**Coaxial eight-rotor cargo drone: product brief**

**Who and why**
- Freight, rescue and island-supply crews move loads where no road or boat runs on time.
- They need an unmanned aircraft that two people take out of a van and fly from a small pad.

**Goals**
- Carry 80 kg under the belly, on four M8 threads, 400 mm (lengthwise) x 300 mm. Room for a load 450 long, 400 wide and 500 high.
- Hover loaded for 0.26 h on 32 kW or less.
- Batteries of 66.6 V nominal, to suit the crews' chargers. They are swapped without tools, and none weighs over 15 kg.

**Size and mass**
- Turning propellers stay within 4.0 x 4.0 m.
- For the van, it packs down with hand tools so that nothing is larger than 1,300 x 1,050 x 1,050 mm.
- 155 kg at most with batteries, without cargo.

**Safety**
- It can still land under control after one motor fails.
- Someone on the ground can cut drive power from afar, even with the autopilot and the command radio dead.
- Losing any one low-voltage supply does not end the flight.

**Duty and environment**
- Normal touchdown is at 0.3 m/s. A full-load landing at 0.5 m/s leaves nothing bent.
- Rain, salt air, -10 to 40 °C.

**Volume and cost**
- 60 aircraft a year.
- Build cost of 45,000 dollars at most, batteries included. Tooling must stay small, because the design will be revised after the first lots.
- Processes and suppliers are open.

## Design

**What 80 kg asks for**

I budget 120 kg for the aircraft: 70 kg empty and 50 kg of packs. A metal frame may bring that to 137 or 138 kg by my estimate, so I size everything for 217 kg at take-off, or 2,130 N.

Hover power sets the propellers. Four stacked pairs of 1,480 mm sweep 6.9 m², and the ideal power is 2,130^1.5 / √(2 × 1.225 × 6.9) = 24 kW. That leaves a quarter of the 32 kW for losses. Propellers of 1,200 mm would fit the pad more easily, but they need 29.5 kW before any loss. I buy folding carbon blades for 58 inches.

Hover takes about 18 N m a motor at 1,960 rpm, which is 8 × 18 × 205 = 29.5 kW at the shafts. A direct-drive outrunner of 45 rpm/V gives 0.212 N m/A, is rated at 21 N m and peaks at 40. It would run free at 3,000 rpm on 66.6 V; the 2,600 rpm for full lift take 61 V under load, so the packs' sag at 1,250 A has to be worked out. Full lift is an estimated 389 kg, 1.8 times the weight. With one motor out, the hardest-worked ones need about 24 N m and 113 A. That is just inside the controllers' 120 A, but above the motor's continuous rating, so the pilot must land.

Four 40 Ah packs hold 4 × 40 × 66.6 = 10.7 kWh. The hover uses 32 × 0.26 = 8.3 kWh of it.

**Arms that leave room for batteries**

The packs fill 420 x 385 mm and belong in the middle. If the 45-degree arms crossed there, their sockets would start 106 mm fore and aft of the centre, inside the packs. I move the crossings 180 mm fore and aft, and the sockets then begin at 286 mm. The motors stand on 1,720 x 2,080 mm.

Both motors of an arm lean 5 degrees to the same side. In hover each thrust then has a sideways part of 266 × sin 5° = 23 N. At 1.34 m from the centre that is 31 N m of yaw, added to the 18 N m of reaction torque. The lift lost is 0.4%.

For the van I weigh folding arms against arms that pull out. With its controllers an arm is 176 mm wide. Two folded along each flank need 176 + 88 + 40 = 304 mm, even if the controllers of one lie beside the bare tube of the other. That makes 510 + 2 × 304 = 1,118 mm, which is too wide. So the arms pull out, at 1,141 mm long, with their blades folded back along them.

**The arm root**

At full lift an arm carries 954 N. Where the tube starts, 931 mm inboard of the motors, that is 890 N m. The bought 80 x 76 carbon tube sees 95 MPa. I don't want carbon sliding and being pinched in a socket, so a 7075 liner is bonded into the tube and only its turned head enters. Its weakest section is 75.6 outside and 70 inside, and sees 79 MPa.

The head slides into a slit sleeve held by two milled 7075 blocks. A pinch screw in each takes out the 0.12 mm of play. A key lets the arm in one way up, and a sprung plunger drops into the liner and holds it. The electrical plug is turned a quarter further at each corner, so an arm fits only its own socket.

Deck and base plate take the moment as a couple of 5 to 6 kN. Screws in clearance holes would rely on friction, so each block has two 6 mm dowels into the deck. Their play is only 0.02, so deck and blocks are reamed together and stay a numbered set. That is the price of a stiff root. The base plate has only screws, whose grip must be calculated before release.

**A frame the cost allows**

A laid-up carbon shell would save mass, but it needs moulds and hours of hand work. At 60 a year and this cost I use a laser-cut frame: a 4 mm base plate and a 3 mm deck of 6061, with folded 5052 beams and bulkheads. The hull is then only a cover, vacuum formed in polycarbonate over a plug, and the canopy is formed in ASA. Polycarbonate grows more than aluminium, about 0.8 mm at the end screws over 40 K, so the hull hangs on bushes and foam with 1.5 mm of play there.

Packs and cargo hang on two 22 x 14 bars that run from the front sockets to the rear ones. Their load goes straight to the blocks that also carry arms and skids, which spares the flat plates most of the bending.

Small covers and guards are printed in nylon, which needs no tools. The tip brackets and the motor plates are 480 a year each, so each gets an extrusion die, which saves most of the milling. Injection moulding the four arm fairings would take two more tools, which are hard to justify at 120 of each hand a year. So the fairings are printed in nylon too, with walls of 2.5 mm. That makes each one dearer, and before release their bond to the hull has to be tested.

**Landing on bent tube**

Sprung legs would soften a landing but add joints and mass. I use plain skids of 35 x 2.5 tube in 6061, with a second tube bonded into each leg's top. Bends of 70 mm radius stretch the tube by 35 / 140 = 25%, too much for T6, so it is bent soft and then heat treated.

I estimate the pair's stiffness at 1,150 N/mm. At 0.5 m/s each skid takes 0.5 × √(1,150,000 × 217) / 2 = 3.9 kN, and the legs see about 150 MPa of their 240. That holds for runners that slide. If they rub, the ends of the tray bars reach an estimated 217 MPa and yield from about 0.55 m/s.

**Motors and propellers**

The motor base is turned from 6061 and holds two 6004 bearings with their centres 30 mm apart. A shaft nut and a circlip hold the rotor both ways, because the upper motor pulls and the lower one pushes.

At 2,600 rpm a 270 g blade with its centre of mass near 300 mm pulls 0.27 × 272² × 0.30 = 6 kN, or 40 MPa on its 10 x 15 bush. A disc spring clamps the blade between friction washers, so it stays where it is folded by hand. The hub is milled from 7075.

**Power, signals and stops**

Hover draws 32,000 / 66.6 = 480 A. Copper bars of 25 x 6 carry that at 3.2 A/mm². Each controller has its own fused branch and a 16 mm² pair at 60 A. The leads run up the tube, turn back inside the tip cover and return through the bracket to the controllers.

Three converters make 12 V. Either of the first two alone carries the 2.7 A that flight needs; the third feeds only lamps and payload. A separate radio stop opens both feeds of the contactor's coil and needs neither autopilot nor command radio.

**Building and servicing it**

The bare frame is reamed first. Then it is taken apart, its plates and blocks are anodised with the reamed holes plugged, and it is put together again and wired. It is lowered into the hull, and skids and rails are screwed on from below through spacers, so their screws don't clamp the plastic hull. Arms are built on the bench and pushed home.

In the field, four quarter-turn studs free the canopy and four thumb screws free the battery straps. Without its batteries the aircraft tips, unless the arms come off in diagonal pairs. So the crews' handbook says that the packs, switched off, stay in until the last arm is off when packing up, and go in before the first when setting up: two arms of about 15 kg left at one end pull with 2 × 15 × 0.53 = 16 kg m over the skids, and the packs alone hold 50 × 0.42 = 21.

**Check against the brief**

- Payload and mount: four M8 on 400 x 300, met. The rails are 610 mm above the ground, which leaves 110 under a 500 mm load. Legs and belly sensors stand clear of its 450 x 400.
- Hover of 0.26 h on 32 kW: the nominal energy is there, but what the packs give at -10 °C isn't shown, and the power needs 92% from motors and controllers. Both to be tested; if the drive falls short, the propellers must grow.
- Batteries: 66.6 V, 12.5 kg each, no tools. Met.
- Pad: 3.22 x 3.53 m with the motors' lean. Met.
- Van: body 1,130 x 909 x about 920 mm, arms 1,141 mm, hand tools. Met.
- Mass: about 138 kg by estimate against 155. To be weighed.
- One motor out: thrust suffices for a prompt landing, but 113 of 120 A is a thin margin on an estimate. How long the motors bear 24 N m at 40 °C is still to be calculated. Control is to be tested.
- Remote cut-off and single supply failure: provided for in the circuit. To be tested before flight.
- Touchdown at 0.3 m/s and landing at 0.5 m/s: to be drop-tested. For a level touchdown the estimates stay below yield, but at 0.5 m/s with rubbing runners the tray bars have under a tenth in hand, which doesn't yet prove that nothing bends. A landing on one skid first needs its own sum, and thicker bars if they pass 240 MPa. After a harder landing they are inspected.
- Weather: gaskets, anodising and screened drains. To be tested in spray, in salt fog and from -10 to 40 °C.
- Cost: not costed. Parts and labour must be priced against the 45,000 dollars before release. The formed hull, cut plates and printed covers serve it.
- Small tooling: two forming plugs and two extrusion dies, but no injection moulds. Met.

One more weakness remains: a large metal load can hide one of the two belly antennas on some bearings, and both radios then depend on the other. This stays open: the range on one antenna must be established with such a load, and if it is too short, the antennas must move further out.

design.py (build123d, millimetres) builds the pieces and their assembly, and ends with product, the parts list, where each made piece names the folder of its shop programs. Its other words: bodies: what moves as one, the first standing still; joins: how the copies of a body hold; joints: a tree, each at 0 in the pose drawn; cables: drawn only; order: each copy with the way it comes from, and how far; show: about six seconds of the product at work; carries: the load of its use; yearly: how many are made in a year; spec: the ratings, loads, sizes and flows of such a product; drives: what moves each axis; tools: tool points with their payload; balances: it walks, flies, swims or balances; tolerances: datums, sizes and fits that matter, by piece. Part 1 of 4:

FILE: design.py
"""Coaxial eight-rotor cargo drone. The nose points to -y, the aircraft's left is +x."""
import functools
import math

from build123d import *


# ---- Layout
ARM_Z = 715  # arm axes above the floor
ARM_CROSS = 180  # they cross the centre line this far from the middle, at 45 degrees
ARM_REACH = 1216  # from that crossing to the motors
CANT = 5  # both motors of an arm lean to the same side, so that their thrust helps the yaw torque
ARMS = {"front left": (1, -1), "front right": (-1, -1), "rear right": (-1, 1), "rear left": (1, 1)}
CLEAR = {3: 3.4, 4: 4.5, 5: 5.5, 6: 6.6}  # clearance holes
PITCH = {3: 0.5, 4: 0.7, 5: 0.8, 6: 1, 8: 1.25}
CLINCH = {4: (5.4, 7.9, 2), 5: (6.4, 8.7, 2)}  # shank, body and height of the clinch nuts
SINK = 2.24  # ISO 10642 head over its thread
LEAD_IN = 0.5
GLUE = 0.2
DOWEL_D, DOWEL_PRESS = 4, 0.02  # ISO 2338 m6, pressed into a reamed hole
DOWEL_HOLE = DOWEL_D - DOWEL_PRESS
BLIND_M4 = (9, 12)  # depth of thread and of drill
DRILL_POINT = 0.182  # a 140 degree point's height over its diameter

BELLY_Z, HULL_H, HULL_WALL, HULL_EDGE = 625, 152, 3, 14
RIM_PLAN = (255, 565, 720, 150, 260, 220)  # half width, half length; flank, corner and nose radii; half the straight
BELLY_PLAN = (247, 495, 760, 85, 560, 220)
ARM_HOLE = 84
SPACER_D, SPACER_T, SPACER_HOLE = 18, 4, 21  # skids, rails and sensors are screwed to the frame on spacers that stand through the hull
# The hull hangs on ten screws and comes off, which bares the frame's screws. The middle pair locates it; 40 K move it 0.8 at the others.
HULL_MIDDLE, HULL_ENDS, HULL_SCREW_HOLES = 187, [(120, 232), (150, 440)], (8, 10)
HULL_BUSH_D, HULL_BUSH_FLANGE, HULL_WASHER_T, HULL_WASHER_SQUEEZE = 7, (20, 1.5), 4, 1.2  # the screws bear on bushes, the hull on foam
VENT_AT, VENT_D, MESH_D, MESH_T = (178, 238), 40, 48, 0.5  # four screened holes in the belly air and drain the hull
WIPER_AT, WIPER_T, WIPER_D, WIPER_BORE = 447, 6, 87, 77.6  # a foam ring in each fairing's mouth, squeezed a quarter
FAIRING_WALL = 2.5
FAIRING_ROWS = [(220, -122, 104, -72, 62), (260, -101, 90, -71, 61), (290, -84, 79, -69, 60), (320, -70, 68, -65, 58.5), (360, -58, 58, -57, 55.5),
                (420, -49, 49, -48, 48), (480, -43.5, 43.5, -43.5, 43.5)]  # along the arm, across it, high

CANOPY_WALL = 2.2
DOME_ROWS = [(0, 255, -565, 565), (15, 249, -560, 535), (35, 235, -546, 484), (60, 212, -516, 412), (85, 189, -478, 334), (110, 166, -432, 250),
             (140, 134, -370, 120)]  # height, half width, nose, tail
CROWN_ROWS = [  # y, height, drop at CROWN_AT, step of the middle panel
    (-590, -18, 88, 0), (-565, 10, 85, 0), (-535, 37, 78, 0), (-480, 67, 62, 0), (-400, 96, 56, 1), (-290, 118, 50, 4), (-160, 130, 44, 4),
    (-20, 134, 40, 2), (130, 133, 38, 0), (300, 125, 38, 0), (450, 113, 38, 0), (590, 98, 38, 0)]
CROWN_AT, PANEL_EDGE, PANEL_STEP = 200, 134, 12
GASKET_T, GASKET_W, GASKET_SQUEEZE = 4, 12, 1.2
RIM_FLANGE_W, RIM_FLANGE_T = 16, 2
LUG_Y, LUG_W, LUG_T, LUG_DROP, LUG_PLAY = 268, 30, 10, 35, 1.5  # four lugs hang behind the side beams, clear of the battery bay
LUG_TOE = (10, 40, 10)  # it presses the flange down: reach, width, height
LATCH_Z, LATCH_HOLE, WELL_BORE, WELL_L, WELL_FLOOR = 757, 14, 11, 14.5, 2  # their quarter-turn studs lie in wells in the hull's sides
STUD_D, STUD_CUP, STUD_HEAD, STUD_BAIL, CATCH_D = 5, 9.4, (13, 2.5), 10, 9
STUD_NECK, STUD_BARB, JAW_L, JAW_W, JAW_T = 3.8, 0.5, 8.5, 2.5, 0.3  # a stud is pushed shut past two spring jaws

PLATE_T, PLATE_INSET, DECK_T, DECK_INSET = 4, 15, 3, 5.5
PLATE_Z = BELLY_Z + HULL_WALL
FLOOR_Z = PLATE_Z + PLATE_T
RIM_Z = BELLY_Z + HULL_H
FRAME_H = RIM_Z - DECK_T - FLOOR_Z
MOUNT_Z = PLATE_Z - SPACER_T
HULL_BUSH_L = HULL_BUSH_FLANGE[1] + HULL_WASHER_T - HULL_WASHER_SQUEEZE + HULL_WALL
CANOPY_Z = RIM_Z + GASKET_T - GASKET_SQUEEZE + RIM_FLANGE_T
SHEET_T, SHEET_R, FLANGE, FLANGE_HOLE = 2, 2, 26, 17  # bent pieces; the hole is measured from the web's back
# Full thrust presses 4.6 kN through each side of the deck. It runs unbroken past the bay, 37 x 3, screwed to the beam's top flange: 47 MPa at a screw.
BEAM_X, BEAM_L, BEAM_TOP_L, BEAM_DIP = 238, 580, 496, 7
BEAM_FEET, BEAM_HEADS = (-262, -90, 90, 262), tuple(64 * (k - 3.5) for k in range(8))
BAY_Y, BAY_PLAY = 196, 2.5  # half the battery bay; the deck's opening follows each pack's corners
BULKHEAD_W, BULKHEAD_FEET, BULKHEAD_HEADS, TUNNEL = 416, (-196, -96, 96, 196), (-180, 180), (152, 18)
WEB_HOLE, WEB_PITCH = 70, 100  # lightening holes
# It also runs unbroken from each arm's blocks to those across the hull; the hatches lie before and behind that band.
HATCH, HATCH_CORNER = [(100, 230), (100, 282), (57, 325)], 8  # one side of the deck's two hatches over the branch plugs
LID_Y, TAIL_HATCH, LID_SIZE, LID_CORNER, LID_SCREWS = 467, (150, 76), (176, 100), 12, (162, 70)  # contactor and converters come out here
LID_Z = RIM_Z + DECK_T
LID_SLOT = (440, 140, 18)  # cable slot behind the interface board: y, length, width
DRIVER_HOLE, DRIVER_SLOT = 8, (12, 26)  # in the deck, over the screws of contactor and converters
GUARD_WALL, GUARD_LIP, GUARD_DROP = 2.5, 2.5, 7  # edge guards of the cable openings
DECK_HOLES, DECK_HOLE = [(-80, -462), (80, -462)], 36
VENT_WINDOW = (173, 236, 60, 68)  # over each vent; the head of a bearer's screw lies in its corner
PLATE_WINDOWS = [(105, 0, 54, 300), (-107, 0, 50, 300), (-16, 0, 80, 300), (95, -410, 70, 80),
                 *[(i * x, j * y, w, h) for x, y, w, h in ((HULL_MIDDLE, 81, 38, 138), VENT_WINDOW) for i in (-1, 1) for j in (-1, 1)]]
TAIL_NOTCH = (436, 110)  # the base plate stops here, this wide, for the panel parts

# ---- Arm sockets, measured along the arm from the crossing
SOCKET_AT, SOCKET_L, SOCKET_D, SOCKET_BORE, SOCKET_LIP = 150, 130, 85, 80, (90, 4)
SLEEVE_PLAY, ROOT_PLAY = 0.04, 0.08  # off the sleeve and off the arm's root; the pinch screws take up both
PINCH_X, PINCH_EAR, PINCH_SEAT, PINCH_WALL, PINCH_SLIT = 49, 57, 36, 33, 3  # each block is slit on its outboard side and drawn shut by an M6
PINCH_TAP, PINCH_KEY_HOLE = (17, 21), 8  # depth of thread and of drill below the axis; the key reaches it through the deck
KEY_D, KEY_L, KEYWAY_W, KEYWAY_DEEP, KEYWAY_FLARE = 6, 16, 6.2, 2.5, (12, 10)  # a dowel under the root lets an arm in one way up only
INNER_T, OUTER_T, BLOCK_W, BLOCK_FOOT, BLOCK_WAIST = 30, 16, 100, 72, 40
BLOCK_SCREW, SOLE_SCREW = 26, 10  # off the middle: the deck's and the skids' screws, the base plate's
BLOCK_DOWEL, BLOCK_DOWEL_DEEP, BLOCK_DOWEL_PLAY = (6, 12), 9, 0.02  # two in each block pass the arm's 5.1 kN to the deck: 145 MPa on its reamed holes
INNER_DOWEL, OUTER_DOWEL = (17.5, 8), (13, 0)  # off the block's middle, across and along the arm
BLOCK_WINDOW, BLOCK_TAP = (-63, 40, 18), (14, 18)  # lightening window: height, width, depth; depth of thread and of drill
LOCK_AT, LOCK_PIN, LOCK_EYE, LOCK_SEAT = 15, 12, 12.1, 74
LOCK_THREAD, LOCK_PITCH, LOCK_LENGTH, LOCK_TRAVEL = 20, 1.5, 33, 12  # index plunger M20 x 1.5
LOCK_HOLE, LOCK_NUT = LOCK_THREAD + 1, (30, 10)
LOCK_HEX, LOCK_HEX_H, LOCK_SENSOR = 22, 10, (8, 4)
RECEPTACLE_SCREWS, RECEPTACLE_FLANGE, RECEPTACLE_L, CONNECTOR_D, PLUG_L, PLUG_RIM = 68, 5.8, 22, 50, 35, (72, 7)
SHOULDER_D, SHOULDER_L, FLOAT = 5, 6, 0.6  # the receptacle floats this far each way on shoulder screws 5 x 6, M4
POLE, POWER_PIN, SIGNAL_PINS, CONTACT_PLAY = 11, (8, 18), (12, 12), 0.6  # diameter and length; the sockets' springs take up the play
POWER_SHROUD = 13  # the pins are on the arm; the live sockets lie deep in shrouds that no finger enters
GUIDE_AT, GUIDE_PINS, GUIDE_L, GUIDE_PLAY = 20, (7, 5), 30, 0.3  # two unlike guide pins lead the contacts in
CODES = (0, 90, 180, 270)  # plug and receptacle of each arm are fitted turned by this, so that an arm enters its own socket only
CODE_DOWEL = (3, 8)

# ---- Arms
TUBE_D, TUBE_BORE, TUBE_L = 80, 76, 965
LINER_D, LINER_BORE = TUBE_BORE - 2 * GLUE, 70
ROOT_HEAD, ROOT_BOND, TIP_HEAD, TIP_BOND = 134.5, 120, 11, 80  # only the root's turned head enters the socket
ROOT_D, ROOT_LEAD_IN = SOCKET_BORE - ROOT_PLAY, 1.5
ROOT_GAP = 0.5  # a locked arm stands off its receptacle, so that the pin always finds its eye
BRACKET_L, BRACKET_RING, BRACKET_GAP, EAR_W, EAR_H = 90, 44, 1, 53, 14
CLAMP_SCREW, TIP_DOWEL = (24, 47), 40
PYLON_W, PYLON_H, PYLON_WALL, PYLON_WEB, PYLON_HEAD = 64, 96, 4, 4, (14, 75)  # the head's width and foot
CABLE_Z, GROMMET_AT, GROMMET_T, GROMMET_DRAIN = 64, -26, 3, (86, 3)  # where the leads come back through a pylon
POWER_LEAD, SIGNAL_LEAD, POWER_LANE, SIGNAL_LANE = 9, 4, 6, 16  # their diameters, and their places across the pylon
RAIL_Z, RAIL_DEEP, HOOK_PLAY = (79, 85), 3, 0.4  # the motor plates slide on to stepped rails
RAIL_PLAY, RAIL_STOCK = 0.03, 0.6  # the flanks of rail and plate are milled to fit; the extrusions carry this stock
MOTOR_PLATE_T, MOTOR_PLATE_W, MOTOR_PLATE_HOLE, RAIL_SCREW_X, RAIL_SCREW_Z = 8, 76, 44, 28, 90.5
COLLAR_AT, COLLAR_T, COLLAR_W, COLLAR_SCREW_Z = (-82, -222), 12, 88, 33
ESC_L, ESC_T, ESC_H, ESC_FLOOR = 166, 44, 90, 6
ESC_PHASES, ESC_PHASE_Y, PHASE_PLUG = (73, 63, 53), 30, (28, 12, 8)
ESC_PLUG, ESC_HOOD = (17, 20, 36, 14), 24  # the supply plug's back, length, width and height; the length of its socket
COVER_D, COVER_NOSE, COVER_L, COVER_WALL, COVER_EAR = 84, 66, 29, 2, 4
COVER_FLANGE, TIP_GASKET_T, TIP_GASKET_GAP, TIP_GASKET_RING = 2.5, 1.5, 1, (72, 85)  # the cover shuts both pylons on a foam gasket
HOOD_W, HOOD_H, HOOD_L = 42, 140, 22
COVER_RIB, COVER_RIM = (5, 24), (3, 10)  # width and height of the rib along each pylon's middle, and of the rim round it
LENS_D, LENS_T, LENS_BAR, LENS_LEDGE = 54, 2, 8, 2  # two half-round lenses, with a level bar between them
LAMP_D, LAMP_AT, LAMP_SCREW = 46, 19, 18
BOARD_T = 1.6

# ---- Motors, from the face of the motor plate
MOTOR_Z = PYLON_H + MOTOR_PLATE_T
MOTOR_D, RING_WALL, RING_Z, RING_PLAY = 130, 2.5, (7, 67), 0.05
BASE_D, BASE_T, BASE_BOSS, BASE_POST, BASE_H, BASE_BORE, BASE_SCREWS = 122, 4, 80, 56, 61, 38, (56, 40)
BASE_VENT = (51, 11, 22)  # radius, width and arc of the eight slots
BEARING_BORE, BEARING_D, BEARING_W, BEARING_RACE, BEARING_Z = 20, 42, 12, 27, (14, 44)  # 6004
BEARING_SEAT = BEARING_D + 0.02  # H7; the outer rings are bonded in while the wave washer preloads them
WAVE_D, WAVE_BORE, WAVE_T, WAVE_H = 41.6, 35, 0.5, 2  # 4 high when free, 75 N as fitted
CLIP_GROOVE, CLIP_T, CLIP_SLOT = 44.5, 1.75, 1.85  # DIN 472
STATOR_D, STATOR_YOKE, STATOR_Z, STATOR_H, SLOTS, STATOR_KEY, COIL_END = 116, 86, 18, 36, 36, 33, 5
POLES, AIR_GAP = 42, 0.8
CAP_Z, CAP_TOP, CAP_SEAT, CAP_BOSS, CAP_NOSE, CAP_BORE = 62, 70, 76, 52, 26, 21
CAP_VENT = (30, 57, 9, 5)  # inner and outer radius of the six windows, spoke width, corner radius
SHAFT_HEAD, SHAFT_HEAD_H, SHAFT_END, SHAFT_RELIEF = 27.95, 5, 5, (18.4, 2)
SHAFT_PRESS = 0.03  # it only centres the cap, with 85 MPa of hoop stress in an alloy that doesn't crack under it; head and nut hold the cap
SHAFT_BORE, SHAFT_BORE_DEEP = 12, 56
NUT_D, NUT_H, NUT_ROOM = 32, 6, (44, 11)  # KM4; the base is bored out for its socket spanner

PIVOT, HUB_W, HUB_BLOCK, HUB_T, HUB_CAP_T, HUB_SCREWS, HUB_PILOT = 50, 46, (51, 40), 10, 5, 40, 28
HUB_FILLET, HUB_BOSS, HUB_BOSS_HOLE, HUB_CAP_FLOAT = 1, 9.5, 10, 1  # the hub's screws bear on bosses; the cap floats round them
BLADE_ROOT_D, BLADE_ROOT_T, BLADE_LAND, BLADE_FOLD = 48, 15, 1.4, 95
BUSH_D, BUSH_PRESS, PIVOT_D, PIVOT_PLAY, WASHER_D, WASHER_T = 12, 0.03, 10, 0.04, HUB_W, 1
BOLT_HEX, BOLT_HEAD, BOLT_POCKET = 17, 5, (22, 17.3, 2)  # the bolt's head lies in a pocket under the hub and cannot turn
BOLT_PITCH, BOLT_END, BOLT_RELIEF, BOLT_WASHER = 1, 13, (8.4, 2), (10.2, 20, 2.5)  # M10 x 1: length, relief; the washer is hardened
DISC_D, DISC_BORE, DISC_T, DISC_FREE, DISC_FITTED = 28, 10.2, 1.5, 2.2, 1.7  # DIN 2093: 2.6 kN on the friction washers
CASTLE_H, CASTLE_SLOT = 9, (2.8, 3)  # DIN 937; it is set by the spring's height, and a slot further changes the force by 0.8 kN
SPLIT_HOLE, SPLIT_D, SPLIT_L, SPLIT_EYE, SPLIT_OPEN = 2.5, 2.2, 25, 4.4, 60  # ISO 1234
HUB_H = HUB_T + BLADE_ROOT_T + 2 * WASHER_T
HUB_SEAT = HUB_H + HUB_CAP_T + HUB_CAP_FLOAT
CASTLE_Z = HUB_H + HUB_CAP_T + DISC_FITTED + BOLT_WASHER[2]
SPLIT_Z = CASTLE_Z + CASTLE_H - SPLIT_HOLE / 2
BOLT_SHANK = round(CASTLE_Z - BOLT_WASHER[2] / 2) - BOLT_POCKET[2]  # it ends inside the washer and centres it; the nut bears on the spring alone
# At 2,600 rpm a blade pulls 6 kN: 51 MPa at the edge of its eye, where the laminate bears 400, and 40 MPa between bush and bolt.
# Lift bends its root with 38 N m in hover and 66 at most. The clamped washers carry that, with 7 and 28 MPa at their edges; the bush gets 3 and 36 MPa
# more, and the hub's arm 120 MPa. A blade folds with about 11 N at its tip.
BLADE_ROWS = [  # from the pivot; leading and trailing edge in plan, then in height; thickness; 0 a round neck, 1 an aerofoil
    (-8, 19, -19, 0, 0, 14, 0), (16, 19, -19, 0, 0, 14, 0), (36, 21, -22, 2, 0, 14, 0.1), (58, 25, -33, 5, -4, 13.5, 0.5),
    (85, 32, -50, 10.5, -10.5, 12, 0.9), (125, 36, -55, 13.5, -13.5, 10.5, 1), (200, 37, -54, 13, -12, 8.5, 1), (300, 36, -49, 10, -10.5, 7, 1),
    (420, 33, -41, 7, -8.5, 5.5, 1), (540, 29, -32, 4, -6, 4.5, 1), (630, 24, -25, 1.5, -5, 3.5, 1), (668, 18, -21, 0, -4, 3, 1),
    (690, 9, -18, -1, -4, 3, 1)]
BLADE_SECTIONS = 36

# ---- Skids
SKID_D, SKID_WALL, SKID_BEND, SKID_X, SKID_LEAN = 35, 2.5, 70, 437, 23
SKID_TOE, SKID_HEEL, SKID_ARCH, SKID_KINK, SKID_RAKE = 517, 340, 96, 50, 15
# The autopilot sets down at 0.3 m/s by its radar. With runners that slide freely, 217 kg and lift still on, 0.5 m/s puts 150 MPa on the legs;
# from 0.8 m/s they yield and spare the frame, and a bent skid comes off with six screws.
DOUBLER_STOCK, DOUBLER_WALL, DOUBLER_L = SKID_D - 2 * SKID_WALL, 3, 290  # a second tube inside the top of each leg
DOUBLER_D = DOUBLER_STOCK - 2 * GLUE
LEG_SOCKET_D, LEG_SOCKET_BORE, LEG_SOCKET_L, LEG_GAP, LEG_BOLTS = 50, 35.3, 62, 10, (24, 44)
LEG_FLANGE_T, LEG_FLANGE_WINDOW = 15, (188, 0, 30)  # the flanges lie under the arm sockets
LEG_FLANGE = [(154, -37), (232, -48), (266, -48), (283, -34), (283, 37), (154, 37)]  # along and across the rear left arm

# ---- Cargo rails and battery bay
RAIL_X, RAIL_W, RAIL_H, RAIL_L, CARGO_Y, RAIL_SCREWS = 150, 25, 14, 440, 200, (-150, 0, 150)  # cargo mount: four M8 on 400 x 300
BEARER_W, BEARER_H, BEARER_L, BEARER_SCREWS, TRAY_SCREWS = 22, 14, 552, (-60, 60), (-110, 110)
BEARER_MITRE, BEARER_PLAY, REBATE_R = 45, 2, 1.5  # the bearers pass through the bulkheads and end in rebates of the inner blocks
BEARER_NOTCH = (BEARER_W + 2 * BEARER_PLAY, BEARER_H + BEARER_PLAY)
TRAY_T, TRAY_SIZE, TRAY_WINDOWS = 3, (422, 388), [(187, 26), (72, 120), (-104, 56)]
PACK_L, PACK_W, PACK_H, PACK_PITCH, PACK_CORNER = 420, 94, 176, 97, 8
PACK_GRIP, PACK_HANDLE = (110, 30), (14, 22)  # the opening for a hand; the bar's depth and width
PACK_PINS, PIN_D, PIN_H, PIN_TIP, PIN_TAPER, PIN_PLAY = (-188, 160), 14, 45, 5, 16, 0.5  # they centre a pack before its socket; a reversed one stands on them
PACK_SOCKET_H, PACK_BLADE, PACK_BLADE_X = 28, (3, 13, 16), 8
PACK_Y = [PACK_PITCH * k for k in (-1.5, -0.5, 0.5, 1.5)]
PACK_Z = FLOOR_Z + BEARER_H + TRAY_T
STRAP_X, STRAP_W, STRAP_RIB, STRAP_RIB_L = 120, 36, 18, 368
PAD_W, PAD_L, PAD_T, PAD_SQUEEZE = 20, 380, 6, 2
THUMB_L, THUMB_WAIST, THUMB_WAIST_D = 10, 6, 3.4  # the thumb screws float on their waists in the straps' threads
STRAP_H, STRAP_INSIDE, STRAP_END = PACK_Z + PACK_H + PAD_T - PAD_SQUEEZE - RIM_Z, BAY_Y + 1, BAY_Y + FLANGE + 4

# ---- Power distribution
BUS_W, BUS_T, BUS_PITCH, STRIP_T = 25, 6, 32, 3  # the bars are epoxy coated, bare only under the connectors' feet
PLUS_X, MINUS_X, PACK_PLUS_X = BUS_PITCH / 2, -BUS_PITCH / 2, -1.5 * BUS_PITCH
BUS_Z = FLOOR_Z + STRIP_T + BUS_T
BUS_SPANS = {PLUS_X: (-292, 368), MINUS_X: (-292, 322), PACK_PLUS_X: (-160, 368)}
STRIP_X, STRIP_Y, STRIP_SCREWS = (-73, 41), (-298, 370), [(-67, -270), (35, -270), (-67, 0), (35, 0), (-67, 345), (35, 345)]
PACK_SOCKET_X = (MINUS_X + PACK_PLUS_X) / 2
FOOT_T, FOOT_SCREW, SCREW_SHROUD, SHROUD_H = 4.5, 22, 10.5, 18  # each terminal screw lies at the foot of a well that no finger enters
TAP_Y, TAP_H = 310, 24
BRANCH_Y, BRANCH_W, BRANCH_H, BRANCH_POLE, BRANCH_FUSE = (214, 236, 258, 280), 21.6, 32, (10, 5), (44, 14)  # the fuse's chamber: length and height
BRANCH_NOSE, BRANCH_BARB = (30, 15, 15), 0.6
BRANCHES = {"front left": (0, 1), "front right": (2, 3), "rear right": (2, 1), "rear left": (3, 0)}  # the places in the row that feed each arm
CONTACTOR_Y, CONTACTOR_SIZE, CONTACTOR_TABS, CONTACTOR_EAR = 399, (90, 54, 70), (346, 360), 51
CONVERTERS, CONVERTER_SIZE = [(78, 362), (96, 412), (-100, 412)], (52, 40, 22)
EAR_T = 3  # the ears of the small boxes
LANES = {"link a": 45.5, "link b": 54, "antenna": 62.5, "front left": 71, "front right": -67}  # the long leads beside the busbars
LANE_H, LANE_CLIP_Y = 6, 100
DECK_LANE = [(231, LANE_CLIP_Y), (205, LUG_Y)]  # clips of the two long antenna leads on the deck: beside the bay, and inside the canopy's lugs

# ---- Avionics
INTERFACE_Y, INTERFACE_SIZE, INTERFACE_HOLES, STANDOFF_H = 372, (120, 80), (110, 70), 8
INTERFACE_PLUGS = {"rear right": (-35, -31), "link b": (0, -31), "rear left": (34, -31),
                   "front right": (-46, -17), "packs": (-22, -17), "link a": (8, -17), "front left": (42, -17),
                   "radio stop a": (51, -1), "radio stop b": (51, 14),
                   "supply c": (-39, 32), "chain b": (-21, 32), "coil": (-3, 32), "chain a": (15, 32), "supply a": (31, 32), "supply b": (44, 32)}
AVIONICS_Y, AVIONICS_SIZE, AVIONICS_T, DAMPERS, DAMPER_H = -388, (136, 100), 2, (116, 80), 15
CONTROLLER_SIZE = (94, 44, 32)
RADIO_AT, RECEIVER_AT, RADIO_STOP_AT = (-122, -410), (122, -410), (114, 387)
GNSS_Y, GNSS_D, GNSS_H = (-484, 484), 60, 16
# Both radios use both antennas. These hang under the base plate, before and behind the cargo, and see the ground all round.
AERIALS, AERIAL_D, AERIAL_H, AERIAL_HOLE = [(-100, -410), (100, 444)], 44, 20, 47
AERIAL_STUD, AERIAL_NUT = (12, 14), (18, 6)  # M12 x 1 and its length; ISO 4035
CAMERA_Y, RADAR_Y, SENSOR_SCREW, SENSOR_LEAD = -415, -335, 32, 18  # under the belly
LEAD_HOLE, LEAD_HULL_HOLE, LEAD_BOOT = 8, 11, 9  # their leads' rubber boots stand through hull and base plate
PANEL_Y, PANEL_X, PANEL_HOLE = 456, {"stop": -36, "arming": 2, "payload": 36}, 16.2  # under the tail
STOP_D, STOP_COLLAR, STOP_COLLAR_H, STOP_HEAD, STOP_HEAD_H, STOP_RISE, STOP_TRAVEL = 16, 20, 5, 30, 14, 27, 4
STOP_GUARD = (44, 2.5, 30, 24)  # two cheeks keep cargo and slings off the button: diameter, wall, height, and the gap for the fingers
STOP_NECK, STOP_PANEL, STOP_NUT_H, STOP_DEEP, STOP_BLOCK, STOP_TAB = 9.5, 2, 4, 28, (8.8, 17.8), (2.8, 0.5, 6)

LOW = (Align.CENTER, Align.CENTER, Align.MIN)
HIGH = (Align.CENTER, Align.CENTER, Align.MAX)
FLIP = Rot(180, 0, 0)
TURNS = [Rot(0, 0, 0), Rot(0, 0, 180)]


# ======== Places
def facing(point, way):
    return Plane(point, z_dir=way).location


def spot(place, x=0, y=0, z=0):
    return (place * Pos(x, y, z)).position


def heading(place, x=0, y=0, z=1):
    return spot(place, x, y, z) - place.position


def grid(dx, dy, x=0, y=0):
    return [(x + i * dx / 2, y + j * dy / 2) for i in (-1, 1) for j in (-1, 1)]


def ring(d, count, start=0):
    return [(d / 2 * math.cos(a), d / 2 * math.sin(a)) for a in (math.radians(start + 360 * k / count) for k in range(count))]


def plan_of(places):
    return [(p.position.X, p.position.Y) for p in places]


ROOTS = [Pos(0, sy * ARM_CROSS, ARM_Z) * Rot(0, 0, math.degrees(math.atan2(sy, sx))) for sx, sy in ARMS.values()]
LEANS = [-sx * sy for sx, sy in ARMS.values()]  # 1: the motors lean anticlockwise, and the upper propeller turns clockwise
SOCKETS = [root * Pos(SOCKET_AT, 0, 0) for root in ROOTS]
OUTER_AT = SOCKET_L - SOCKET_LIP[1] - OUTER_T
KEY_AT, KEY_TIP = OUTER_AT + OUTER_T / 2, ROOT_D / 2 - KEYWAY_DEEP + 0.25
UPRIGHT = Plane.YZ.location  # z along the arm and y up
INNER_BLOCKS, OUTER_BLOCKS = ([socket * Pos(at + thick / 2, 0, 0) * TURNS[lean < 0] * UPRIGHT * Pos(0, 0, -thick / 2) for socket, lean in zip(SOCKETS, LEANS)]
                              for at, thick in ((0, INNER_T), (OUTER_AT, OUTER_T)))  # two of each stand turned round, so that all slits lie outboard
PINCHES = [block * facing((PINCH_X, PINCH_SEAT, thick / 2), (0, 1, 0))
           for pair in zip(INNER_BLOCKS, OUTER_BLOCKS) for block, thick in zip(pair, (INNER_T, OUTER_T))]
RECEPTACLE_HOLES = grid(RECEPTACLE_SCREWS, RECEPTACLE_SCREWS)
CONNECTORS = [socket * UPRIGHT * Rot(0, 0, code) for socket, code in zip(SOCKETS, CODES)]
LOCKS = [socket * Pos(LOCK_AT, 0, LOCK_SEAT) for socket in SOCKETS]
BLOCK_AT = (SOCKET_AT + INNER_T / 2, SOCKET_AT + OUTER_AT + OUTER_T / 2)
BLOCK_SPOTS, SOLE_SPOTS = (plan_of(root * Pos(x, y) for root in ROOTS for x in BLOCK_AT for y in (-off, off)) for off in (BLOCK_SCREW, SOLE_SCREW))
BLOCK_TOP, BLOCK_BOTTOM = FLOOR_Z + FRAME_H - ARM_Z, FLOOR_Z - ARM_Z
DOWEL_SEATS = {thick: [facing((way * across, BLOCK_TOP, thick / 2 + way * along), (0, 1, 0)) for way in (-1, 1)]
               for thick, (across, along) in ((INNER_T, INNER_DOWEL), (OUTER_T, OUTER_DOWEL))}
BLOCK_DOWELS = [block * seat for pair in zip(INNER_BLOCKS, OUTER_BLOCKS) for block, thick in zip(pair, DOWEL_SEATS) for seat in DOWEL_SEATS[thick]]
TIPS = [root * Pos(ARM_REACH, 0, 0) for root in ROOTS]
HALVES = [tip * TURNS[lean < 0] * Rot(0, over, 0) for tip, lean in zip(TIPS, LEANS) for over in (0, 180)]
SIDES = [tip * Rot(over, 0, 0) for tip in TIPS for over in (0, 180)]
PYLONS = [tip * Rot(tilt, 0, 0) for tip, lean in zip(TIPS, LEANS) for tilt in (-lean * CANT, 180 + lean * CANT)]
MOTORS = [pylon * Pos(0, 0, MOTOR_Z) for pylon in PYLONS]
HUBS = [motor * Pos(0, 0, CAP_SEAT) * Rot(0, 0, 90) for motor in MOTORS]
HUB_SPOTS, PIVOT_SPOTS = ring(HUB_SCREWS, 4, 45), ring(2 * PIVOT, 2)
PIVOTS = [hub * turn * Pos(PIVOT, 0, 0) for hub in HUBS for turn in TURNS]
BLADES = [pivot * Pos(0, 0, HUB_T + WASHER_T + BLADE_ROOT_T / 2) * Rot(180 * (k // 2 % 2), 0, 0) for k, pivot in enumerate(PIVOTS)]
CLOCKWISE = [(LEANS[k // 4] > 0) == (k // 2 % 2 == 0) for k in range(len(BLADES))]
ESCS = [side * Pos(sum(COLLAR_AT) / 2, COLLAR_W / 2, 0) for side in SIDES]
ESC_HOLES = grid(COLLAR_AT[0] - COLLAR_AT[1], 2 * COLLAR_SCREW_Z)
TIP_FACES = [tip * Pos(BRACKET_L / 2, 0, 0) * UPRIGHT for tip in TIPS]
GASKET_FACES = [face * TURNS[lean < 0] for face, lean in zip(TIP_FACES, LEANS)]  # both pylons lean toward +x
COVERS = [face * Pos(0, 0, TIP_GASKET_GAP) for face in GASKET_FACES]
COVER_SCREWS = [(way * CLAMP_SCREW[1], way * (EAR_H + BRACKET_GAP / 2) / 2) for way in (1, -1)]
ALONG_X = Rot(0, 90, 0)  # lays a turned piece's axis along the arm; its -x is then up

LEG_H = (MOUNT_Z - LEG_FLANGE_T - SKID_D / 2) / math.cos(math.radians(SKID_LEAN))  # up the skid's plane to the flange
LEG_Y = SKID_TOE - LEG_H * math.tan(math.radians(SKID_RAKE))
LEG_TILT = math.degrees(math.acos(math.cos(math.radians(SKID_LEAN)) * math.cos(math.radians(SKID_RAKE))))
SKIDS = [turn * Pos(SKID_X, 0, SKID_D / 2) * Rot(0, -SKID_LEAN, 0) * Plane.YZ.location for turn in TURNS]  # x along the runner, y up the legs
LEG_TOPS = [facing((end * LEG_Y, LEG_H, 0), (end * math.sin(math.radians(SKID_RAKE)), -math.cos(math.radians(SKID_RAKE)), 0)) for end in (-1, 1)]
LEG_AXES = [skid * top for skid in SKIDS for top in LEG_TOPS]
LEG_SOCKETS = [Plane(leg.position, x_dir=(heading(leg).X, heading(leg).Y, 0), z_dir=(0, 0, 1)).location * Rot(0, 180 - LEG_TILT, 0)
               for leg in LEG_AXES]  # z down the leg
LEG_FLANGES = [ROOTS[k] * Pos(0, 0, MOUNT_Z - LEG_FLANGE_T / 2 - ARM_Z) * Rot(180 * (LEANS[k] > 0), 0, 0) * Pos(0, 0, -LEG_FLANGE_T / 2)
               for k in (0, 3, 2, 1)]  # two of them lie turned over
LEG_SCREWS = [(BLOCK_AT[0], -BLOCK_SCREW), (BLOCK_AT[0], BLOCK_SCREW), (BLOCK_AT[1], BLOCK_SCREW)]
LEG_BOLT_PLACES = [socket * Pos(0, 0, down) * Rot(-90, 0, 0) for socket in LEG_SOCKETS for down in LEG_BOLTS]
LEG_SPOTS = plan_of(flange * Pos(x, y) for flange in LEG_FLANGES for x, y in LEG_SCREWS)

BEAM_FOOT_SPOTS, BEAM_HEAD_SPOTS = ([(side * (BEAM_X - FLANGE_HOLE), y) for side in (1, -1) for y in row] for row in (BEAM_FEET, BEAM_HEADS))
FOOT_SPOTS = [(x, end * (BAY_Y + SHEET_T - FLANGE_HOLE)) for end in (1, -1) for x in BULKHEAD_FEET]
HEAD_SPOTS = [(x, end * (BAY_Y + FLANGE_HOLE)) for end in (1, -1) for x in BULKHEAD_HEADS]
LOWER_NUTS, UPPER_NUTS = BEAM_FOOT_SPOTS + FOOT_SPOTS, BEAM_HEAD_SPOTS + HEAD_SPOTS
STRAP_SPOTS = [(x, end * (BAY_Y + FLANGE_HOLE)) for end in (1, -1) for x in (-STRAP_X, STRAP_X)]
BEARER_SPOTS = [(x, y) for x in (RAIL_X, -RAIL_X) for y in BEARER_SCREWS]
BEARER_SEAT = facing((PINCH_X, BLOCK_BOTTOM + BEARER_H, INNER_T / 2), (0, -1, 0))  # in an inner block, under its pinch screw
BEARER_ENDS = plan_of(block * BEARER_SEAT for block in INNER_BLOCKS)
TRAY_SPOTS = [(x, y) for x in (RAIL_X, -RAIL_X) for y in TRAY_SCREWS]
RAIL_SPOTS = [(x, y) for x in (RAIL_X, -RAIL_X) for y in RAIL_SCREWS]
PIN_SPOTS = [(x, y) for y in PACK_Y for x in PACK_PINS]
LUGS = [turn * Pos(BEAM_X - SHEET_T, y, CANOPY_Z) for turn in TURNS for y in (-LUG_Y, LUG_Y)]
LATCHES = [lug * facing((0, 0, LATCH_Z - CANOPY_Z), (1, 0, 0)) for lug in LUGS]
BRANCH_SPOTS = [(0, end * y) for end in (-1, 1) for y in BRANCH_Y]
PACK_SPOTS = [(PACK_SOCKET_X, y) for y in PACK_Y]
BUS_SPOTS = ([(x + way * FOOT_SCREW, y) for x, y in [*BRANCH_SPOTS, *PACK_SPOTS, (PACK_SOCKET_X, TAP_Y)] for way in (-1, 1)]
             + [(x, y) for x in (PACK_PLUS_X, PLUS_X) for y in CONTACTOR_TABS])
BOX_EAR = CONVERTER_SIZE[0] / 2 + 5
FLOOR_SPOTS = [(x + way * BOX_EAR, y) for x, y in CONVERTERS for way in (-1, 1)] + [(MINUS_X + way * CONTACTOR_EAR, CONTACTOR_Y + 16 * way) for way in (-1, 1)]
DECK_BOX_SPOTS = [(x + way * BOX_EAR, y) for x, y in (RADIO_AT, RECEIVER_AT) for way in (-1, 1)]
STOP_BOX_SPOTS = [(RADIO_STOP_AT[0] + way * BOX_EAR, RADIO_STOP_AT[1]) for way in (-1, 1)]
SENSOR_SPOTS = [(way * SENSOR_SCREW, y) for y in (CAMERA_Y, RADAR_Y) for way in (-1, 1)]
SPACER_SPOTS = BLOCK_SPOTS + RAIL_SPOTS + SENSOR_SPOTS
HULL_SPOTS = ring(2 * HULL_MIDDLE, 2) + [at for x, y in HULL_ENDS for at in grid(2 * x, 2 * y)]
LEAD_SPOTS = [(0, CAMERA_Y), (0, RADAR_Y + SENSOR_LEAD)]
DAMPER_SPOTS = grid(*DAMPERS, y=AVIONICS_Y)
STANDOFF_SPOTS = grid(*INTERFACE_HOLES, y=INTERFACE_Y)
LID_SPOTS = grid(*LID_SCREWS, y=LID_Y)
VENT_SPOTS = grid(*[2 * v for v in VENT_AT])
LANE_CLIPS = [Pos(x, y, FLOOR_Z + STRIP_T * (x < 0)) for x in LANES.values() for y in (-LANE_CLIP_Y, LANE_CLIP_Y)]
DECK_CLIPS = [Pos(*at, RIM_Z) for x, y in DECK_LANE for at in grid(2 * x, 2 * y)]
PANELS = {name: Pos(x, PANEL_Y, BELLY_Z) * FLIP for name, x in PANEL_X.items()}


# ======== Outer bodies
def even(rows, count):
    """Rows at even steps, on curves that pass through the given ones and never overshoot them."""
    steps = [b[0] - a[0] for a, b in zip(rows, rows[1:])]
    rates = [[(v - u) / h for u, v in zip(a, b)] for a, b, h in zip(rows, rows[1:], steps)]
    slopes = [rates[0], *([2 * p * q / (p + q) if p * q > 0 else 0 for p, q in zip(a, b)] for a, b in zip(rates, rates[1:])), rates[-1]]
    out = []
    for i in range(count):
        s, k = i * sum(steps) / (count - 1), 0
        while k < len(steps) - 1 and s > steps[k]:
            s, k = s - steps[k], k + 1
        t, h = s / steps[k], steps[k]
        out.append([(1 + 2 * t) * (1 - t) ** 2 * a + t * (1 - t) ** 2 * h * p + t * t * (3 - 2 * t) * b + t * t * (t - 1) * h * q
                    for a, b, p, q in zip(rows[k], rows[k + 1], slopes[k], slopes[k + 1])])
    return out


def plan_face(plan, inset=0.0, nose_inset=None):
    """The hull's outline: straight sides, then flank, corner and nose arcs that run into each other."""
    half_w, half_l, flank, corner, nose, straight = plan
    a, c = Vector(half_w - flank, straight), Vector(0, half_l - nose + inset - (inset if nose_inset is None else nose_inset))
    span, way = (c - a).length, (c - a).normalized()
    along = ((flank - corner) ** 2 - (nose - corner) ** 2 + span**2) / (2 * span)
    b = a + way * along + Vector(-way.Y, way.X) * math.sqrt((flank - corner) ** 2 - along**2)
    turns = [0, math.atan2((b - a).Y, (b - a).X), math.atan2((b - c).Y, (b - c).X), math.pi / 2]
    side, bend, tip = ([centre + Vector(math.cos(t), math.sin(t)) * (radius - inset) for t in (t0, (t0 + t1) / 2, t1)]
                       for centre, radius, t0, t1 in zip((a, b, c), (flank, corner, nose), turns, turns[1:]))
    back, bend_back, tip_back = ([Vector(-p.X, p.Y) for p in arc[::-1]] for arc in (side, bend, tip))
    edges = []
    for end in (1, -1):
        edges += [Edge.make_three_point_arc(*(p * end for p in arc)) for arc in (side, bend, [tip[0], tip[2], tip_back[2]], bend_back, back)]
        edges.append(Edge.make_line(back[2] * end, side[0] * -end))
    return Face(Wire(edges))


@functools.cache
def hull_body(wall=0.0):
    """The hull as a solid from the belly up; with a wall, the room inside it."""
    half_w, half_l, flank, corner, bow, straight = BELLY_PLAN
    flare, lean = (RIM_PLAN[0] - half_w) / HULL_H, (RIM_PLAN[1] - half_l) / HULL_H
    nose, belly = wall * math.hypot(1, lean), (half_w, half_l, flank, corner + wall / 3, bow - 4 * wall, straight)  # the corners stand steeper than the nose
    with BuildPart(mode=Mode.PRIVATE) as body:
        loft([Pos(0, 0, wall) * plan_face(belly, wall - wall * flare, nose - wall * lean), Pos(0, 0, HULL_H) * plan_face(RIM_PLAN, wall, nose)], ruled=True)
        fillet(body.edges().group_by(Axis.Z)[0], HULL_EDGE - wall)
    return body.part


def canopy_dome(wall):
    """The flanks and the tail: the rim's outline, shrinking as it rises."""
    outline = plan_face(RIM_PLAN).outer_wire()
    rim = [outline.position_at(k / 64) for k in range(64)]
    rings = [[Vector(p.X * half / RIM_PLAN[0], (nose + tail) / 2 + p.Y * (tail - nose) / 2 / RIM_PLAN[1], z) for p in rim] for z, half, nose, tail in DOME_ROWS]
    sections = []
    for k, level in enumerate(rings):
        points = []
        for i, p in enumerate(level):
            chords = [(b[i] - a[i]).normalized() for a, b in zip(rings, rings[1:])]
            rise = sum(chords[k - 1:k + 1], Vector()) if k else 3 * chords[0] - chords[1]
            normal = (level[(i + 1) % len(level)] - level[i - 1]).cross(rise).normalized()
            out = Vector(normal.X, normal.Y)
            points.append(p - out * math.copysign(wall / out.length**2, out.dot(p)))
        sections.append(Wire([Edge.make_spline(points, periodic=True, parameters=list(range(len(points) + 1)))]))
    return Solid.make_loft(sections)


def canopy_crown(wall):
    """The arched top with its raised middle panel; where it meets the dome runs the long crease."""
    def point(k, x, lift=0):
        before, row, after = (CROWN_ROWS[min(max(n, 0), len(CROWN_ROWS) - 1)] for n in (k - 1, k, k + 1))
        low, here, high = (r[1] - r[2] * (x / CROWN_AT) ** 2 for r in (before, row, after))
        return Vector(x, row[0], here + lift - wall * math.hypot(1, (high - low) / (after[0] - before[0]), 2 * row[2] * x / CROWN_AT**2))

    reach, floor, sections = RIM_PLAN[0] + 10, -250, []
    for k, (y, _, _, step) in enumerate(CROWN_ROWS):
        edge = PANEL_EDGE - wall * step / PANEL_STEP / 2
        panel = [point(k, f * edge, step) for f in (-1, -0.5, 0, 0.5, 1)]
        left, right = ([point(k, way * (edge + PANEL_STEP + f * (reach - edge - PANEL_STEP) / 3)) for f in range(4)][::way] for way in (-1, 1))
        corners = [right[-1], Vector(reach, y, floor), Vector(-reach, y, floor), left[0]]
        top = [Edge.make_spline(left), Edge.make_line(left[-1], panel[0]), Edge.make_spline(panel), Edge.make_line(panel[-1], right[0]),
               Edge.make_spline(right)]
        sections.append(Wire(top + [Edge.make_line(a, b) for a, b in zip(corners, corners[1:])]))
    return Solid.make_loft(sections)


@functools.cache
def canopy_body(wall=0.0):
    return canopy_dome(wall) & canopy_crown(wall)


def fairing_body(wall=0.0):
    rows = even(FAIRING_ROWS, 14)
    return Solid.make_loft([Wire([Edge.make_ellipse((y1 - y0) / 2 - wall, (z1 - z0) / 2 - wall,
                                                    Plane((x, (y0 + y1) / 2, (z0 + z1) / 2), x_dir=(0, 1, 0), z_dir=(1, 0, 0)))])
                            for x, y0, y1, z0, z1 in rows])


def blade_section(x, lead, trail, lead_z, trail_z, thick, foil):
    """A cambered section with a narrow land at each edge, where the tool parts."""
    sides = []
    for way, share in ((1, 0.5 + 0.35 * foil), (-1, 0.5 - 0.35 * foil)):
        points = []
        for k in range(11):
            u = (1 - math.cos(math.pi * k / 10)) / 2
            swell = (1 - foil) * 2 * math.sqrt(u * (1 - u)) + foil * 2.6 * math.sqrt(u) * (1 - u)
            points.append(Vector(x, lead + (trail - lead) * u, lead_z + (trail_z - lead_z) * u + way * (BLADE_LAND / 2 + (thick - BLADE_LAND) * share * swell)))
        sides.append(Edge.make_spline(points[::way], parameters=list(range(11))))
    upper, lower = sides
    return Face(Wire([upper, Edge.make_line(upper @ 1, lower @ 0), lower, Edge.make_line(lower @ 1, upper @ 0)]))

def turned(outline):
    """A piece turned about z from its (radius, z) outline."""
    with BuildPart(mode=Mode.PRIVATE) as part:
        with BuildSketch(Plane.XZ):
            Polygon(*outline, align=None)
        revolve(axis=Axis.Z)
    return part.part


def blind_thread(d, length, depth):
    """What a tap and its drill take out below z = 0."""
    core = (d - PITCH[d]) / 2
    return turned([(0, 0), (d / 2, 0), (d / 2, -length), (core, -length), (core, -depth), (0, -depth)])


def holes(*groups):
    """The round holes of a flat piece, from (spots, diameter) pairs."""
    return [Pos(x, y) * Face(Wire.make_circle(d / 2)) for spots, d in groups for x, y in spots]


# ======== Body
HULL_HOLES = [(SPACER_SPOTS, SPACER_HOLE), *zip((HULL_SPOTS[:2], HULL_SPOTS[2:]), HULL_SCREW_HOLES), (LEAD_SPOTS, LEAD_HULL_HOLE),
              (AERIALS, AERIAL_HOLE), (VENT_SPOTS, VENT_D), (plan_of(PANELS.values()), PANEL_HOLE)]


def make_hull():
    with BuildPart() as hull:
        add(hull_body())
        add(hull_body(HULL_WALL), mode=Mode.SUBTRACT)
        with Locations(*[Pos(0, 0, -BELLY_Z) * socket * ALONG_X for socket in SOCKETS]):
            Cylinder(ARM_HOLE / 2, 2 * SOCKET_L, align=LOW, mode=Mode.SUBTRACT)
        with Locations(*[Pos(0, 0, -BELLY_Z) * latch for latch in LATCHES]):
            Cylinder(LATCH_HOLE / 2, FLANGE, align=LOW, mode=Mode.SUBTRACT)
        extrude(holes(*HULL_HOLES), amount=HULL_WALL, mode=Mode.SUBTRACT)
    return hull.part


def make_canopy():
    with BuildPart() as canopy:
        add(canopy_body())
        add(canopy_body(CANOPY_WALL), mode=Mode.SUBTRACT)
    return canopy.part


def make_canopy_lug():
    """Its toe is bonded on top of the canopy's flange; its tongue passes the deck and carries a stud's catch."""
    reach, width, high = LUG_TOE
    with BuildPart() as lug:
        with BuildSketch(Plane.XZ):
            Polygon((-LUG_T, 0), (reach, 0), (reach, 2), (0, high), (-LUG_T, high), align=None)
        extrude(amount=width / 2, both=True)
        Box(LUG_T, LUG_W, LUG_DROP, align=(Align.MAX, Align.CENTER, Align.MAX))
        chamfer(lug.edges().filter_by(Axis.Z).filter_by_position(Axis.Z, -LUG_DROP, -1), 1)
        chamfer(lug.edges().group_by(Axis.Z)[0], 1.5)
        with Locations(facing((0, 0, LATCH_Z - CANOPY_Z), (1, 0, 0))):
            Hole(CATCH_D / 2 + GLUE / 2)
    return lug.part


def make_screw_well():
    """Bonded into the hull's side; its floor slides on the side beam, and the canopy's stud shuts it."""
    with BuildPart() as well:
        Cylinder((LATCH_HOLE - GLUE) / 2, WELL_L, align=LOW)
        chamfer(well.edges().group_by(Axis.Z)[0], LEAD_IN)
        with Locations((0, 0, WELL_L)):
            CounterBoreHole(CLEAR[6] / 2, WELL_BORE / 2, WELL_L - WELL_FLOOR)
    return well.part


def make_canopy_stud():
    """Its spring cup stands on the well's floor, and its bail lies folded against the hull. A quarter turn brings its flats to the jaws and frees it."""
    (head, high), top, face = STUD_HEAD, WELL_L - WELL_FLOOR + 0.5, -WELL_FLOOR - SHEET_T
    barb, tip, cup = face - JAW_L - 0.1, face - LUG_T - 1, STUD_CUP / 2
    with BuildPart() as stud:
        add(turned([(0, tip), (STUD_NECK / 2 - 0.2, tip), (STUD_D / 2, barb - 0.3), (STUD_D / 2, barb), (STUD_NECK / 2, barb), (STUD_NECK / 2, barb + 2.5),
                    (STUD_D / 2, barb + 3), (STUD_D / 2, 0), (cup, 0), (cup, top), (head / 2, top), (head / 2, top + high), (0, top + high)]))
        with Locations((0, 0, barb)), GridLocations(0, STUD_NECK + 2, 1, 2):
            Box(STUD_D, 2, barb - tip, align=HIGH, mode=Mode.SUBTRACT)
        with BuildSketch(Plane.XY.offset(top + 0.5)):
            with Locations((-STUD_BAIL / 2, 0)):
                Circle(STUD_BAIL)
                Circle(STUD_BAIL - 1.6, mode=Mode.SUBTRACT)
        extrude(amount=high - 0.9)
    return stud.part


def make_stud_catch():
    """Bonded into its lug from behind, up to the collar that takes the stud's pull."""
    bore, out, barb = STUD_D / 2 + 0.1, CATCH_D / 2, STUD_D / 2 - STUD_BARB
    with BuildPart() as catch:
        add(turned([(bore + 0.7, 0), (bore, -0.7), (bore, -1.5), (out - 0.6, -1.5), (out - 0.6, -LUG_T - 1), (out + 1.5, -LUG_T - 1), (out + 1.5, -LUG_T),
                    (out, -LUG_T), (out, -LEAD_IN), (out - LEAD_IN, 0)]))
        with BuildSketch(Plane.XZ) as jaws:
            Polygon((bore, -1.5), (bore, 2 - JAW_L), (barb, 0.3 - JAW_L), (barb, -JAW_L), (bore + JAW_T, -JAW_L), (bore + JAW_T, -1.5), align=None)
            mirror(about=Plane.YZ)
        extrude(jaws.sketch, amount=JAW_W / 2, both=True)
    return catch.part


def make_hull_spacer():
    return washer(CLEAR[6], SPACER_D, SPACER_T)


def hull_bush_outline():
    """From the end that stands on the base plate."""
    bore, spigot, (d, thick) = CLEAR[4] / 2, HULL_BUSH_D / 2, HULL_BUSH_FLANGE
    return [(bore, HULL_BUSH_L), (spigot - 0.3, HULL_BUSH_L), (spigot, HULL_BUSH_L - 0.3), (spigot, thick), (d / 2, thick), (d / 2, 0), (bore, 0)]


def make_hull_bush():
    with BuildPart() as bush:
        add(turned(hull_bush_outline()))
    return bush.part


def make_hull_washer():
    return washer(HULL_SCREW_HOLES[1], HULL_BUSH_FLANGE[0], HULL_WASHER_T)


def make_vent_mesh():
    with BuildPart() as mesh:
        Cylinder(MESH_D / 2, MESH_T, align=LOW)
    return mesh.part


def make_arm_wiper():
    return washer(WIPER_BORE, WIPER_D, WIPER_T)


def rim_band(width, thick):
    with BuildPart(mode=Mode.PRIVATE) as band:
        with BuildSketch():
            add(plan_face(RIM_PLAN))
            add(plan_face(RIM_PLAN, width), mode=Mode.SUBTRACT)
        extrude(amount=thick)
    return band.part


def make_gasket():
    return rim_band(GASKET_W, GASKET_T)


def make_canopy_flange():
    """Bonded under the canopy's edge, which it stiffens; it bears on the gasket's whole width."""
    return rim_band(RIM_FLANGE_W, RIM_FLANGE_T)


def hull_at_arm():
    """The hull and its glue line, as the rear left arm sees them."""
    return Pos(GLUE / 2, 0, 0) * ROOTS[3].inverse() * Pos(0, 0, BELLY_Z) * hull_body()


@functools.cache
def make_fairing_left():
    """The cone that blends an arm into the hull's corner, about the arm's axis."""
    with BuildPart() as fairing:
        add(fairing_body())
        add(fairing_body(FAIRING_WALL), mode=Mode.SUBTRACT)
        add(hull_at_arm(), mode=Mode.SUBTRACT)
    return fairing.part


def make_fairing_right():
    with BuildPart() as fairing:
        add(mirror(make_fairing_left(), Plane.XZ, mode=Mode.PRIVATE))
    return fairing.part


PLATE_SINKS = [(SOLE_SPOTS, 5), (LOWER_NUTS + BEARER_SPOTS, 4)]
PLATE_TAPS = [(STRIP_SCREWS + FLOOR_SPOTS, 3), (SENSOR_SPOTS, 4)]


def base_plate_outline():
    with BuildSketch(mode=Mode.PRIVATE) as flat:
        add(plan_face(BELLY_PLAN, PLATE_INSET))
        for x, y, w, h in PLATE_WINDOWS:
            with Locations((x, y)):
                RectangleRounded(w, h, 12, mode=Mode.SUBTRACT)
        with Locations((0, TAIL_NOTCH[0])):
            RectangleRounded(TAIL_NOTCH[1], 100, 8, align=(Align.CENTER, Align.MIN), mode=Mode.SUBTRACT)
        add(holes((RAIL_SPOTS + LEG_SPOTS, CLEAR[6]), (LEAD_SPOTS, LEAD_HOLE), (HULL_SPOTS, CLINCH[4][0]), (AERIALS, AERIAL_STUD[0] + 0.5)),
            mode=Mode.SUBTRACT)
    return flat.sketch


def make_base_plate():
    with BuildPart() as plate:
        extrude(base_plate_outline(), amount=PLATE_T)
        extrude(holes(*PLATE_TAPS), amount=PLATE_T, mode=Mode.SUBTRACT)
        for spots, d in PLATE_SINKS:
            with Locations(*[Pos(x, y) * FLIP for x, y in spots]):
                CounterSinkHole(CLEAR[d] / 2, SINK * d / 2, counter_sink_angle=90)
    return plate.part


DECK_TAPS = DAMPER_SPOTS + DECK_BOX_SPOTS + STOP_BOX_SPOTS + STANDOFF_SPOTS + LID_SPOTS
DECK_REAMED = (plan_of(BLOCK_DOWELS), BLOCK_DOWEL[0] + BLOCK_DOWEL_PLAY)


def hatch_outline():
    with BuildSketch(mode=Mode.PRIVATE) as hatch:
        Polygon(*HATCH, *[(-x, y) for x, y in HATCH[::-1]], align=None)
        fillet(hatch.vertices(), HATCH_CORNER)
    return hatch.sketch


def deck_outline():
    with BuildSketch(mode=Mode.PRIVATE) as flat:
        add(plan_face(RIM_PLAN, DECK_INSET))
        with BuildSketch(mode=Mode.SUBTRACT) as bay:
            with Locations(*[(0, y) for y in PACK_Y]):
                RectangleRounded(PACK_L + 2 * BAY_PLAY, PACK_W + 2 * BAY_PLAY, PACK_CORNER + BAY_PLAY)
            fillet([v for v in bay.vertices() if any(abs(v.Y - y - PACK_PITCH / 2) < 0.1 for y in PACK_Y[:-1])], 1)
        with Locations(*plan_of(lug * Pos(-LUG_T / 2, 0) for lug in LUGS)):
            RectangleRounded(LUG_T + 2 * LUG_PLAY, LUG_W + 2 * LUG_PLAY, 2, mode=Mode.SUBTRACT)
        with Locations(*TURNS):
            add(hatch_outline(), mode=Mode.SUBTRACT)
        with Locations((0, LID_Y)):
            RectangleRounded(*TAIL_HATCH, HATCH_CORNER, mode=Mode.SUBTRACT)
        with Locations(*[(x, sum(CONTACTOR_TABS) / 2) for x in (PACK_PLUS_X, PLUS_X)]):
            SlotOverall(*DRIVER_SLOT[::-1], rotation=90, mode=Mode.SUBTRACT)
        add(holes((BLOCK_SPOTS + STRAP_SPOTS, CLEAR[5]), (UPPER_NUTS, CLEAR[4]), (DECK_HOLES, DECK_HOLE), (plan_of(LOCKS), LOCK_HOLE),
                  (plan_of(PINCHES), PINCH_KEY_HOLE), (FLOOR_SPOTS, DRIVER_HOLE)), mode=Mode.SUBTRACT)
    return flat.sketch


def make_deck():
    with BuildPart() as deck:
        extrude(deck_outline(), amount=DECK_T)
        extrude(holes((DECK_TAPS, 3), DECK_REAMED), amount=DECK_T, mode=Mode.SUBTRACT)
    return deck.part


def slot_outline():
    with BuildSketch(mode=Mode.PRIVATE) as slot:
        with Locations((0, LID_SLOT[0])):
            SlotOverall(*LID_SLOT[1:])
    return slot.sketch


def lid_outline():
    with BuildSketch(mode=Mode.PRIVATE) as flat:
        with Locations((0, LID_Y)):
            RectangleRounded(*LID_SIZE, LID_CORNER)
        add(slot_outline(), mode=Mode.SUBTRACT)
        add(holes((LID_SPOTS, CLEAR[3])), mode=Mode.SUBTRACT)
    return flat.sketch


def make_service_lid():
    """It carries the rear satellite antenna and no flight load. Under it, contactor, converters and switches are changed with the deck in place."""
    with BuildPart() as lid:
        extrude(lid_outline(), amount=DECK_T)
    return lid.part


def edge_guard(opening):
    """A collar that keeps the leads off an opening's cut edge; its lip lies on z = 0."""
    def grown(by):
        return Face(opening.wire().offset_2d(by))

    with BuildPart(mode=Mode.PRIVATE) as guard:
        extrude(grown(GUARD_LIP), amount=GUARD_WALL, dir=(0, 0, 1))
        extrude(grown(-2 * GLUE), amount=GUARD_DROP, dir=(0, 0, -1))
        extrude(grown(-2 * GLUE - GUARD_WALL), amount=GUARD_DROP, both=True, mode=Mode.SUBTRACT)
        fillet([edge for k in (0, -1) for edge in guard.faces().sort_by(Axis.Z)[k].inner_wires()[0].edges()], 0.8)
    return guard.part


def make_hatch_guard():
    return edge_guard(hatch_outline())


def make_slot_guard():
    return edge_guard(slot_outline())


def bent_section(*corners):
    """The section of a bent sheet, from the corners of its middle line."""
    with BuildSketch(mode=Mode.PRIVATE) as section:
        with BuildLine():
            FilletPolyline(*corners, radius=SHEET_R + SHEET_T / 2)
        trace(line_width=SHEET_T)
    return section.sketch


BEAM_WINDOWS = [(WEB_PITCH * k, FRAME_H / 2 - 8) for k in range(-2, 3)]
BULKHEAD_WINDOWS = [(WEB_PITCH * (k - 1.5), FRAME_H / 2 + 6) for k in range(4)]


def make_side_beam():
    """A channel with its back at x = 0; the top flange ends short of the canopy's lugs."""
    mid = SHEET_T / 2
    with BuildPart() as beam:
        extrude(Plane.XZ * bent_section((-FLANGE, mid), (-mid, mid), (-mid, FRAME_H - mid), (-FLANGE, FRAME_H - mid)), amount=BEAM_L / 2, both=True)
        with Locations((0, -BEAM_L / 2, FRAME_H), (0, BEAM_L / 2, FRAME_H)):
            Box(3 * FLANGE, BEAM_L - BEAM_TOP_L, 2 * BEAM_DIP, mode=Mode.SUBTRACT)
        extrude([Plane.YZ * h for h in holes((BEAM_WINDOWS, WEB_HOLE), ([(y, LATCH_Z - FLOOR_Z) for y in (-LUG_Y, LUG_Y)], CLEAR[5]))],
                amount=-SHEET_T, mode=Mode.SUBTRACT)
        for row, z in ((BEAM_FEET, 0), (BEAM_HEADS, FRAME_H - SHEET_T)):
            with Locations(*[(-FLANGE_HOLE, y, z) for y in row]):
                Cylinder(CLINCH[4][0] / 2, SHEET_T, align=LOW, mode=Mode.SUBTRACT)
    return beam.part


def make_bulkhead():
    """A Z with its web at y = 0; the busbars and long cables pass through the tunnel at its foot, the bearers through the notches."""
    mid = SHEET_T / 2
    with BuildPart() as bulkhead:
        extrude(Plane.YZ * bent_section((SHEET_T - FLANGE, mid), (mid, mid), (mid, FRAME_H - mid), (FLANGE, FRAME_H - mid)), amount=BULKHEAD_W / 2, both=True)
        Box(TUNNEL[0], 3 * FLANGE, TUNNEL[1], align=LOW, mode=Mode.SUBTRACT)
        with GridLocations(2 * RAIL_X, 0, 2, 1):
            Box(BEARER_NOTCH[0], 3 * FLANGE, BEARER_NOTCH[1], align=LOW, mode=Mode.SUBTRACT)
        extrude([Plane.XZ * h for h in holes((BULKHEAD_WINDOWS, WEB_HOLE))], amount=-SHEET_T, mode=Mode.SUBTRACT)
        feet, heads = [(x, SHEET_T - FLANGE_HOLE) for x in BULKHEAD_FEET], [(x, FLANGE_HOLE) for x in BULKHEAD_HEADS]
        extrude(holes((feet + heads, CLINCH[4][0]), ([(x, FLANGE_HOLE) for x in (-STRAP_X, STRAP_X)], CLINCH[5][0])), amount=FRAME_H, mode=Mode.SUBTRACT)
    return bulkhead.part
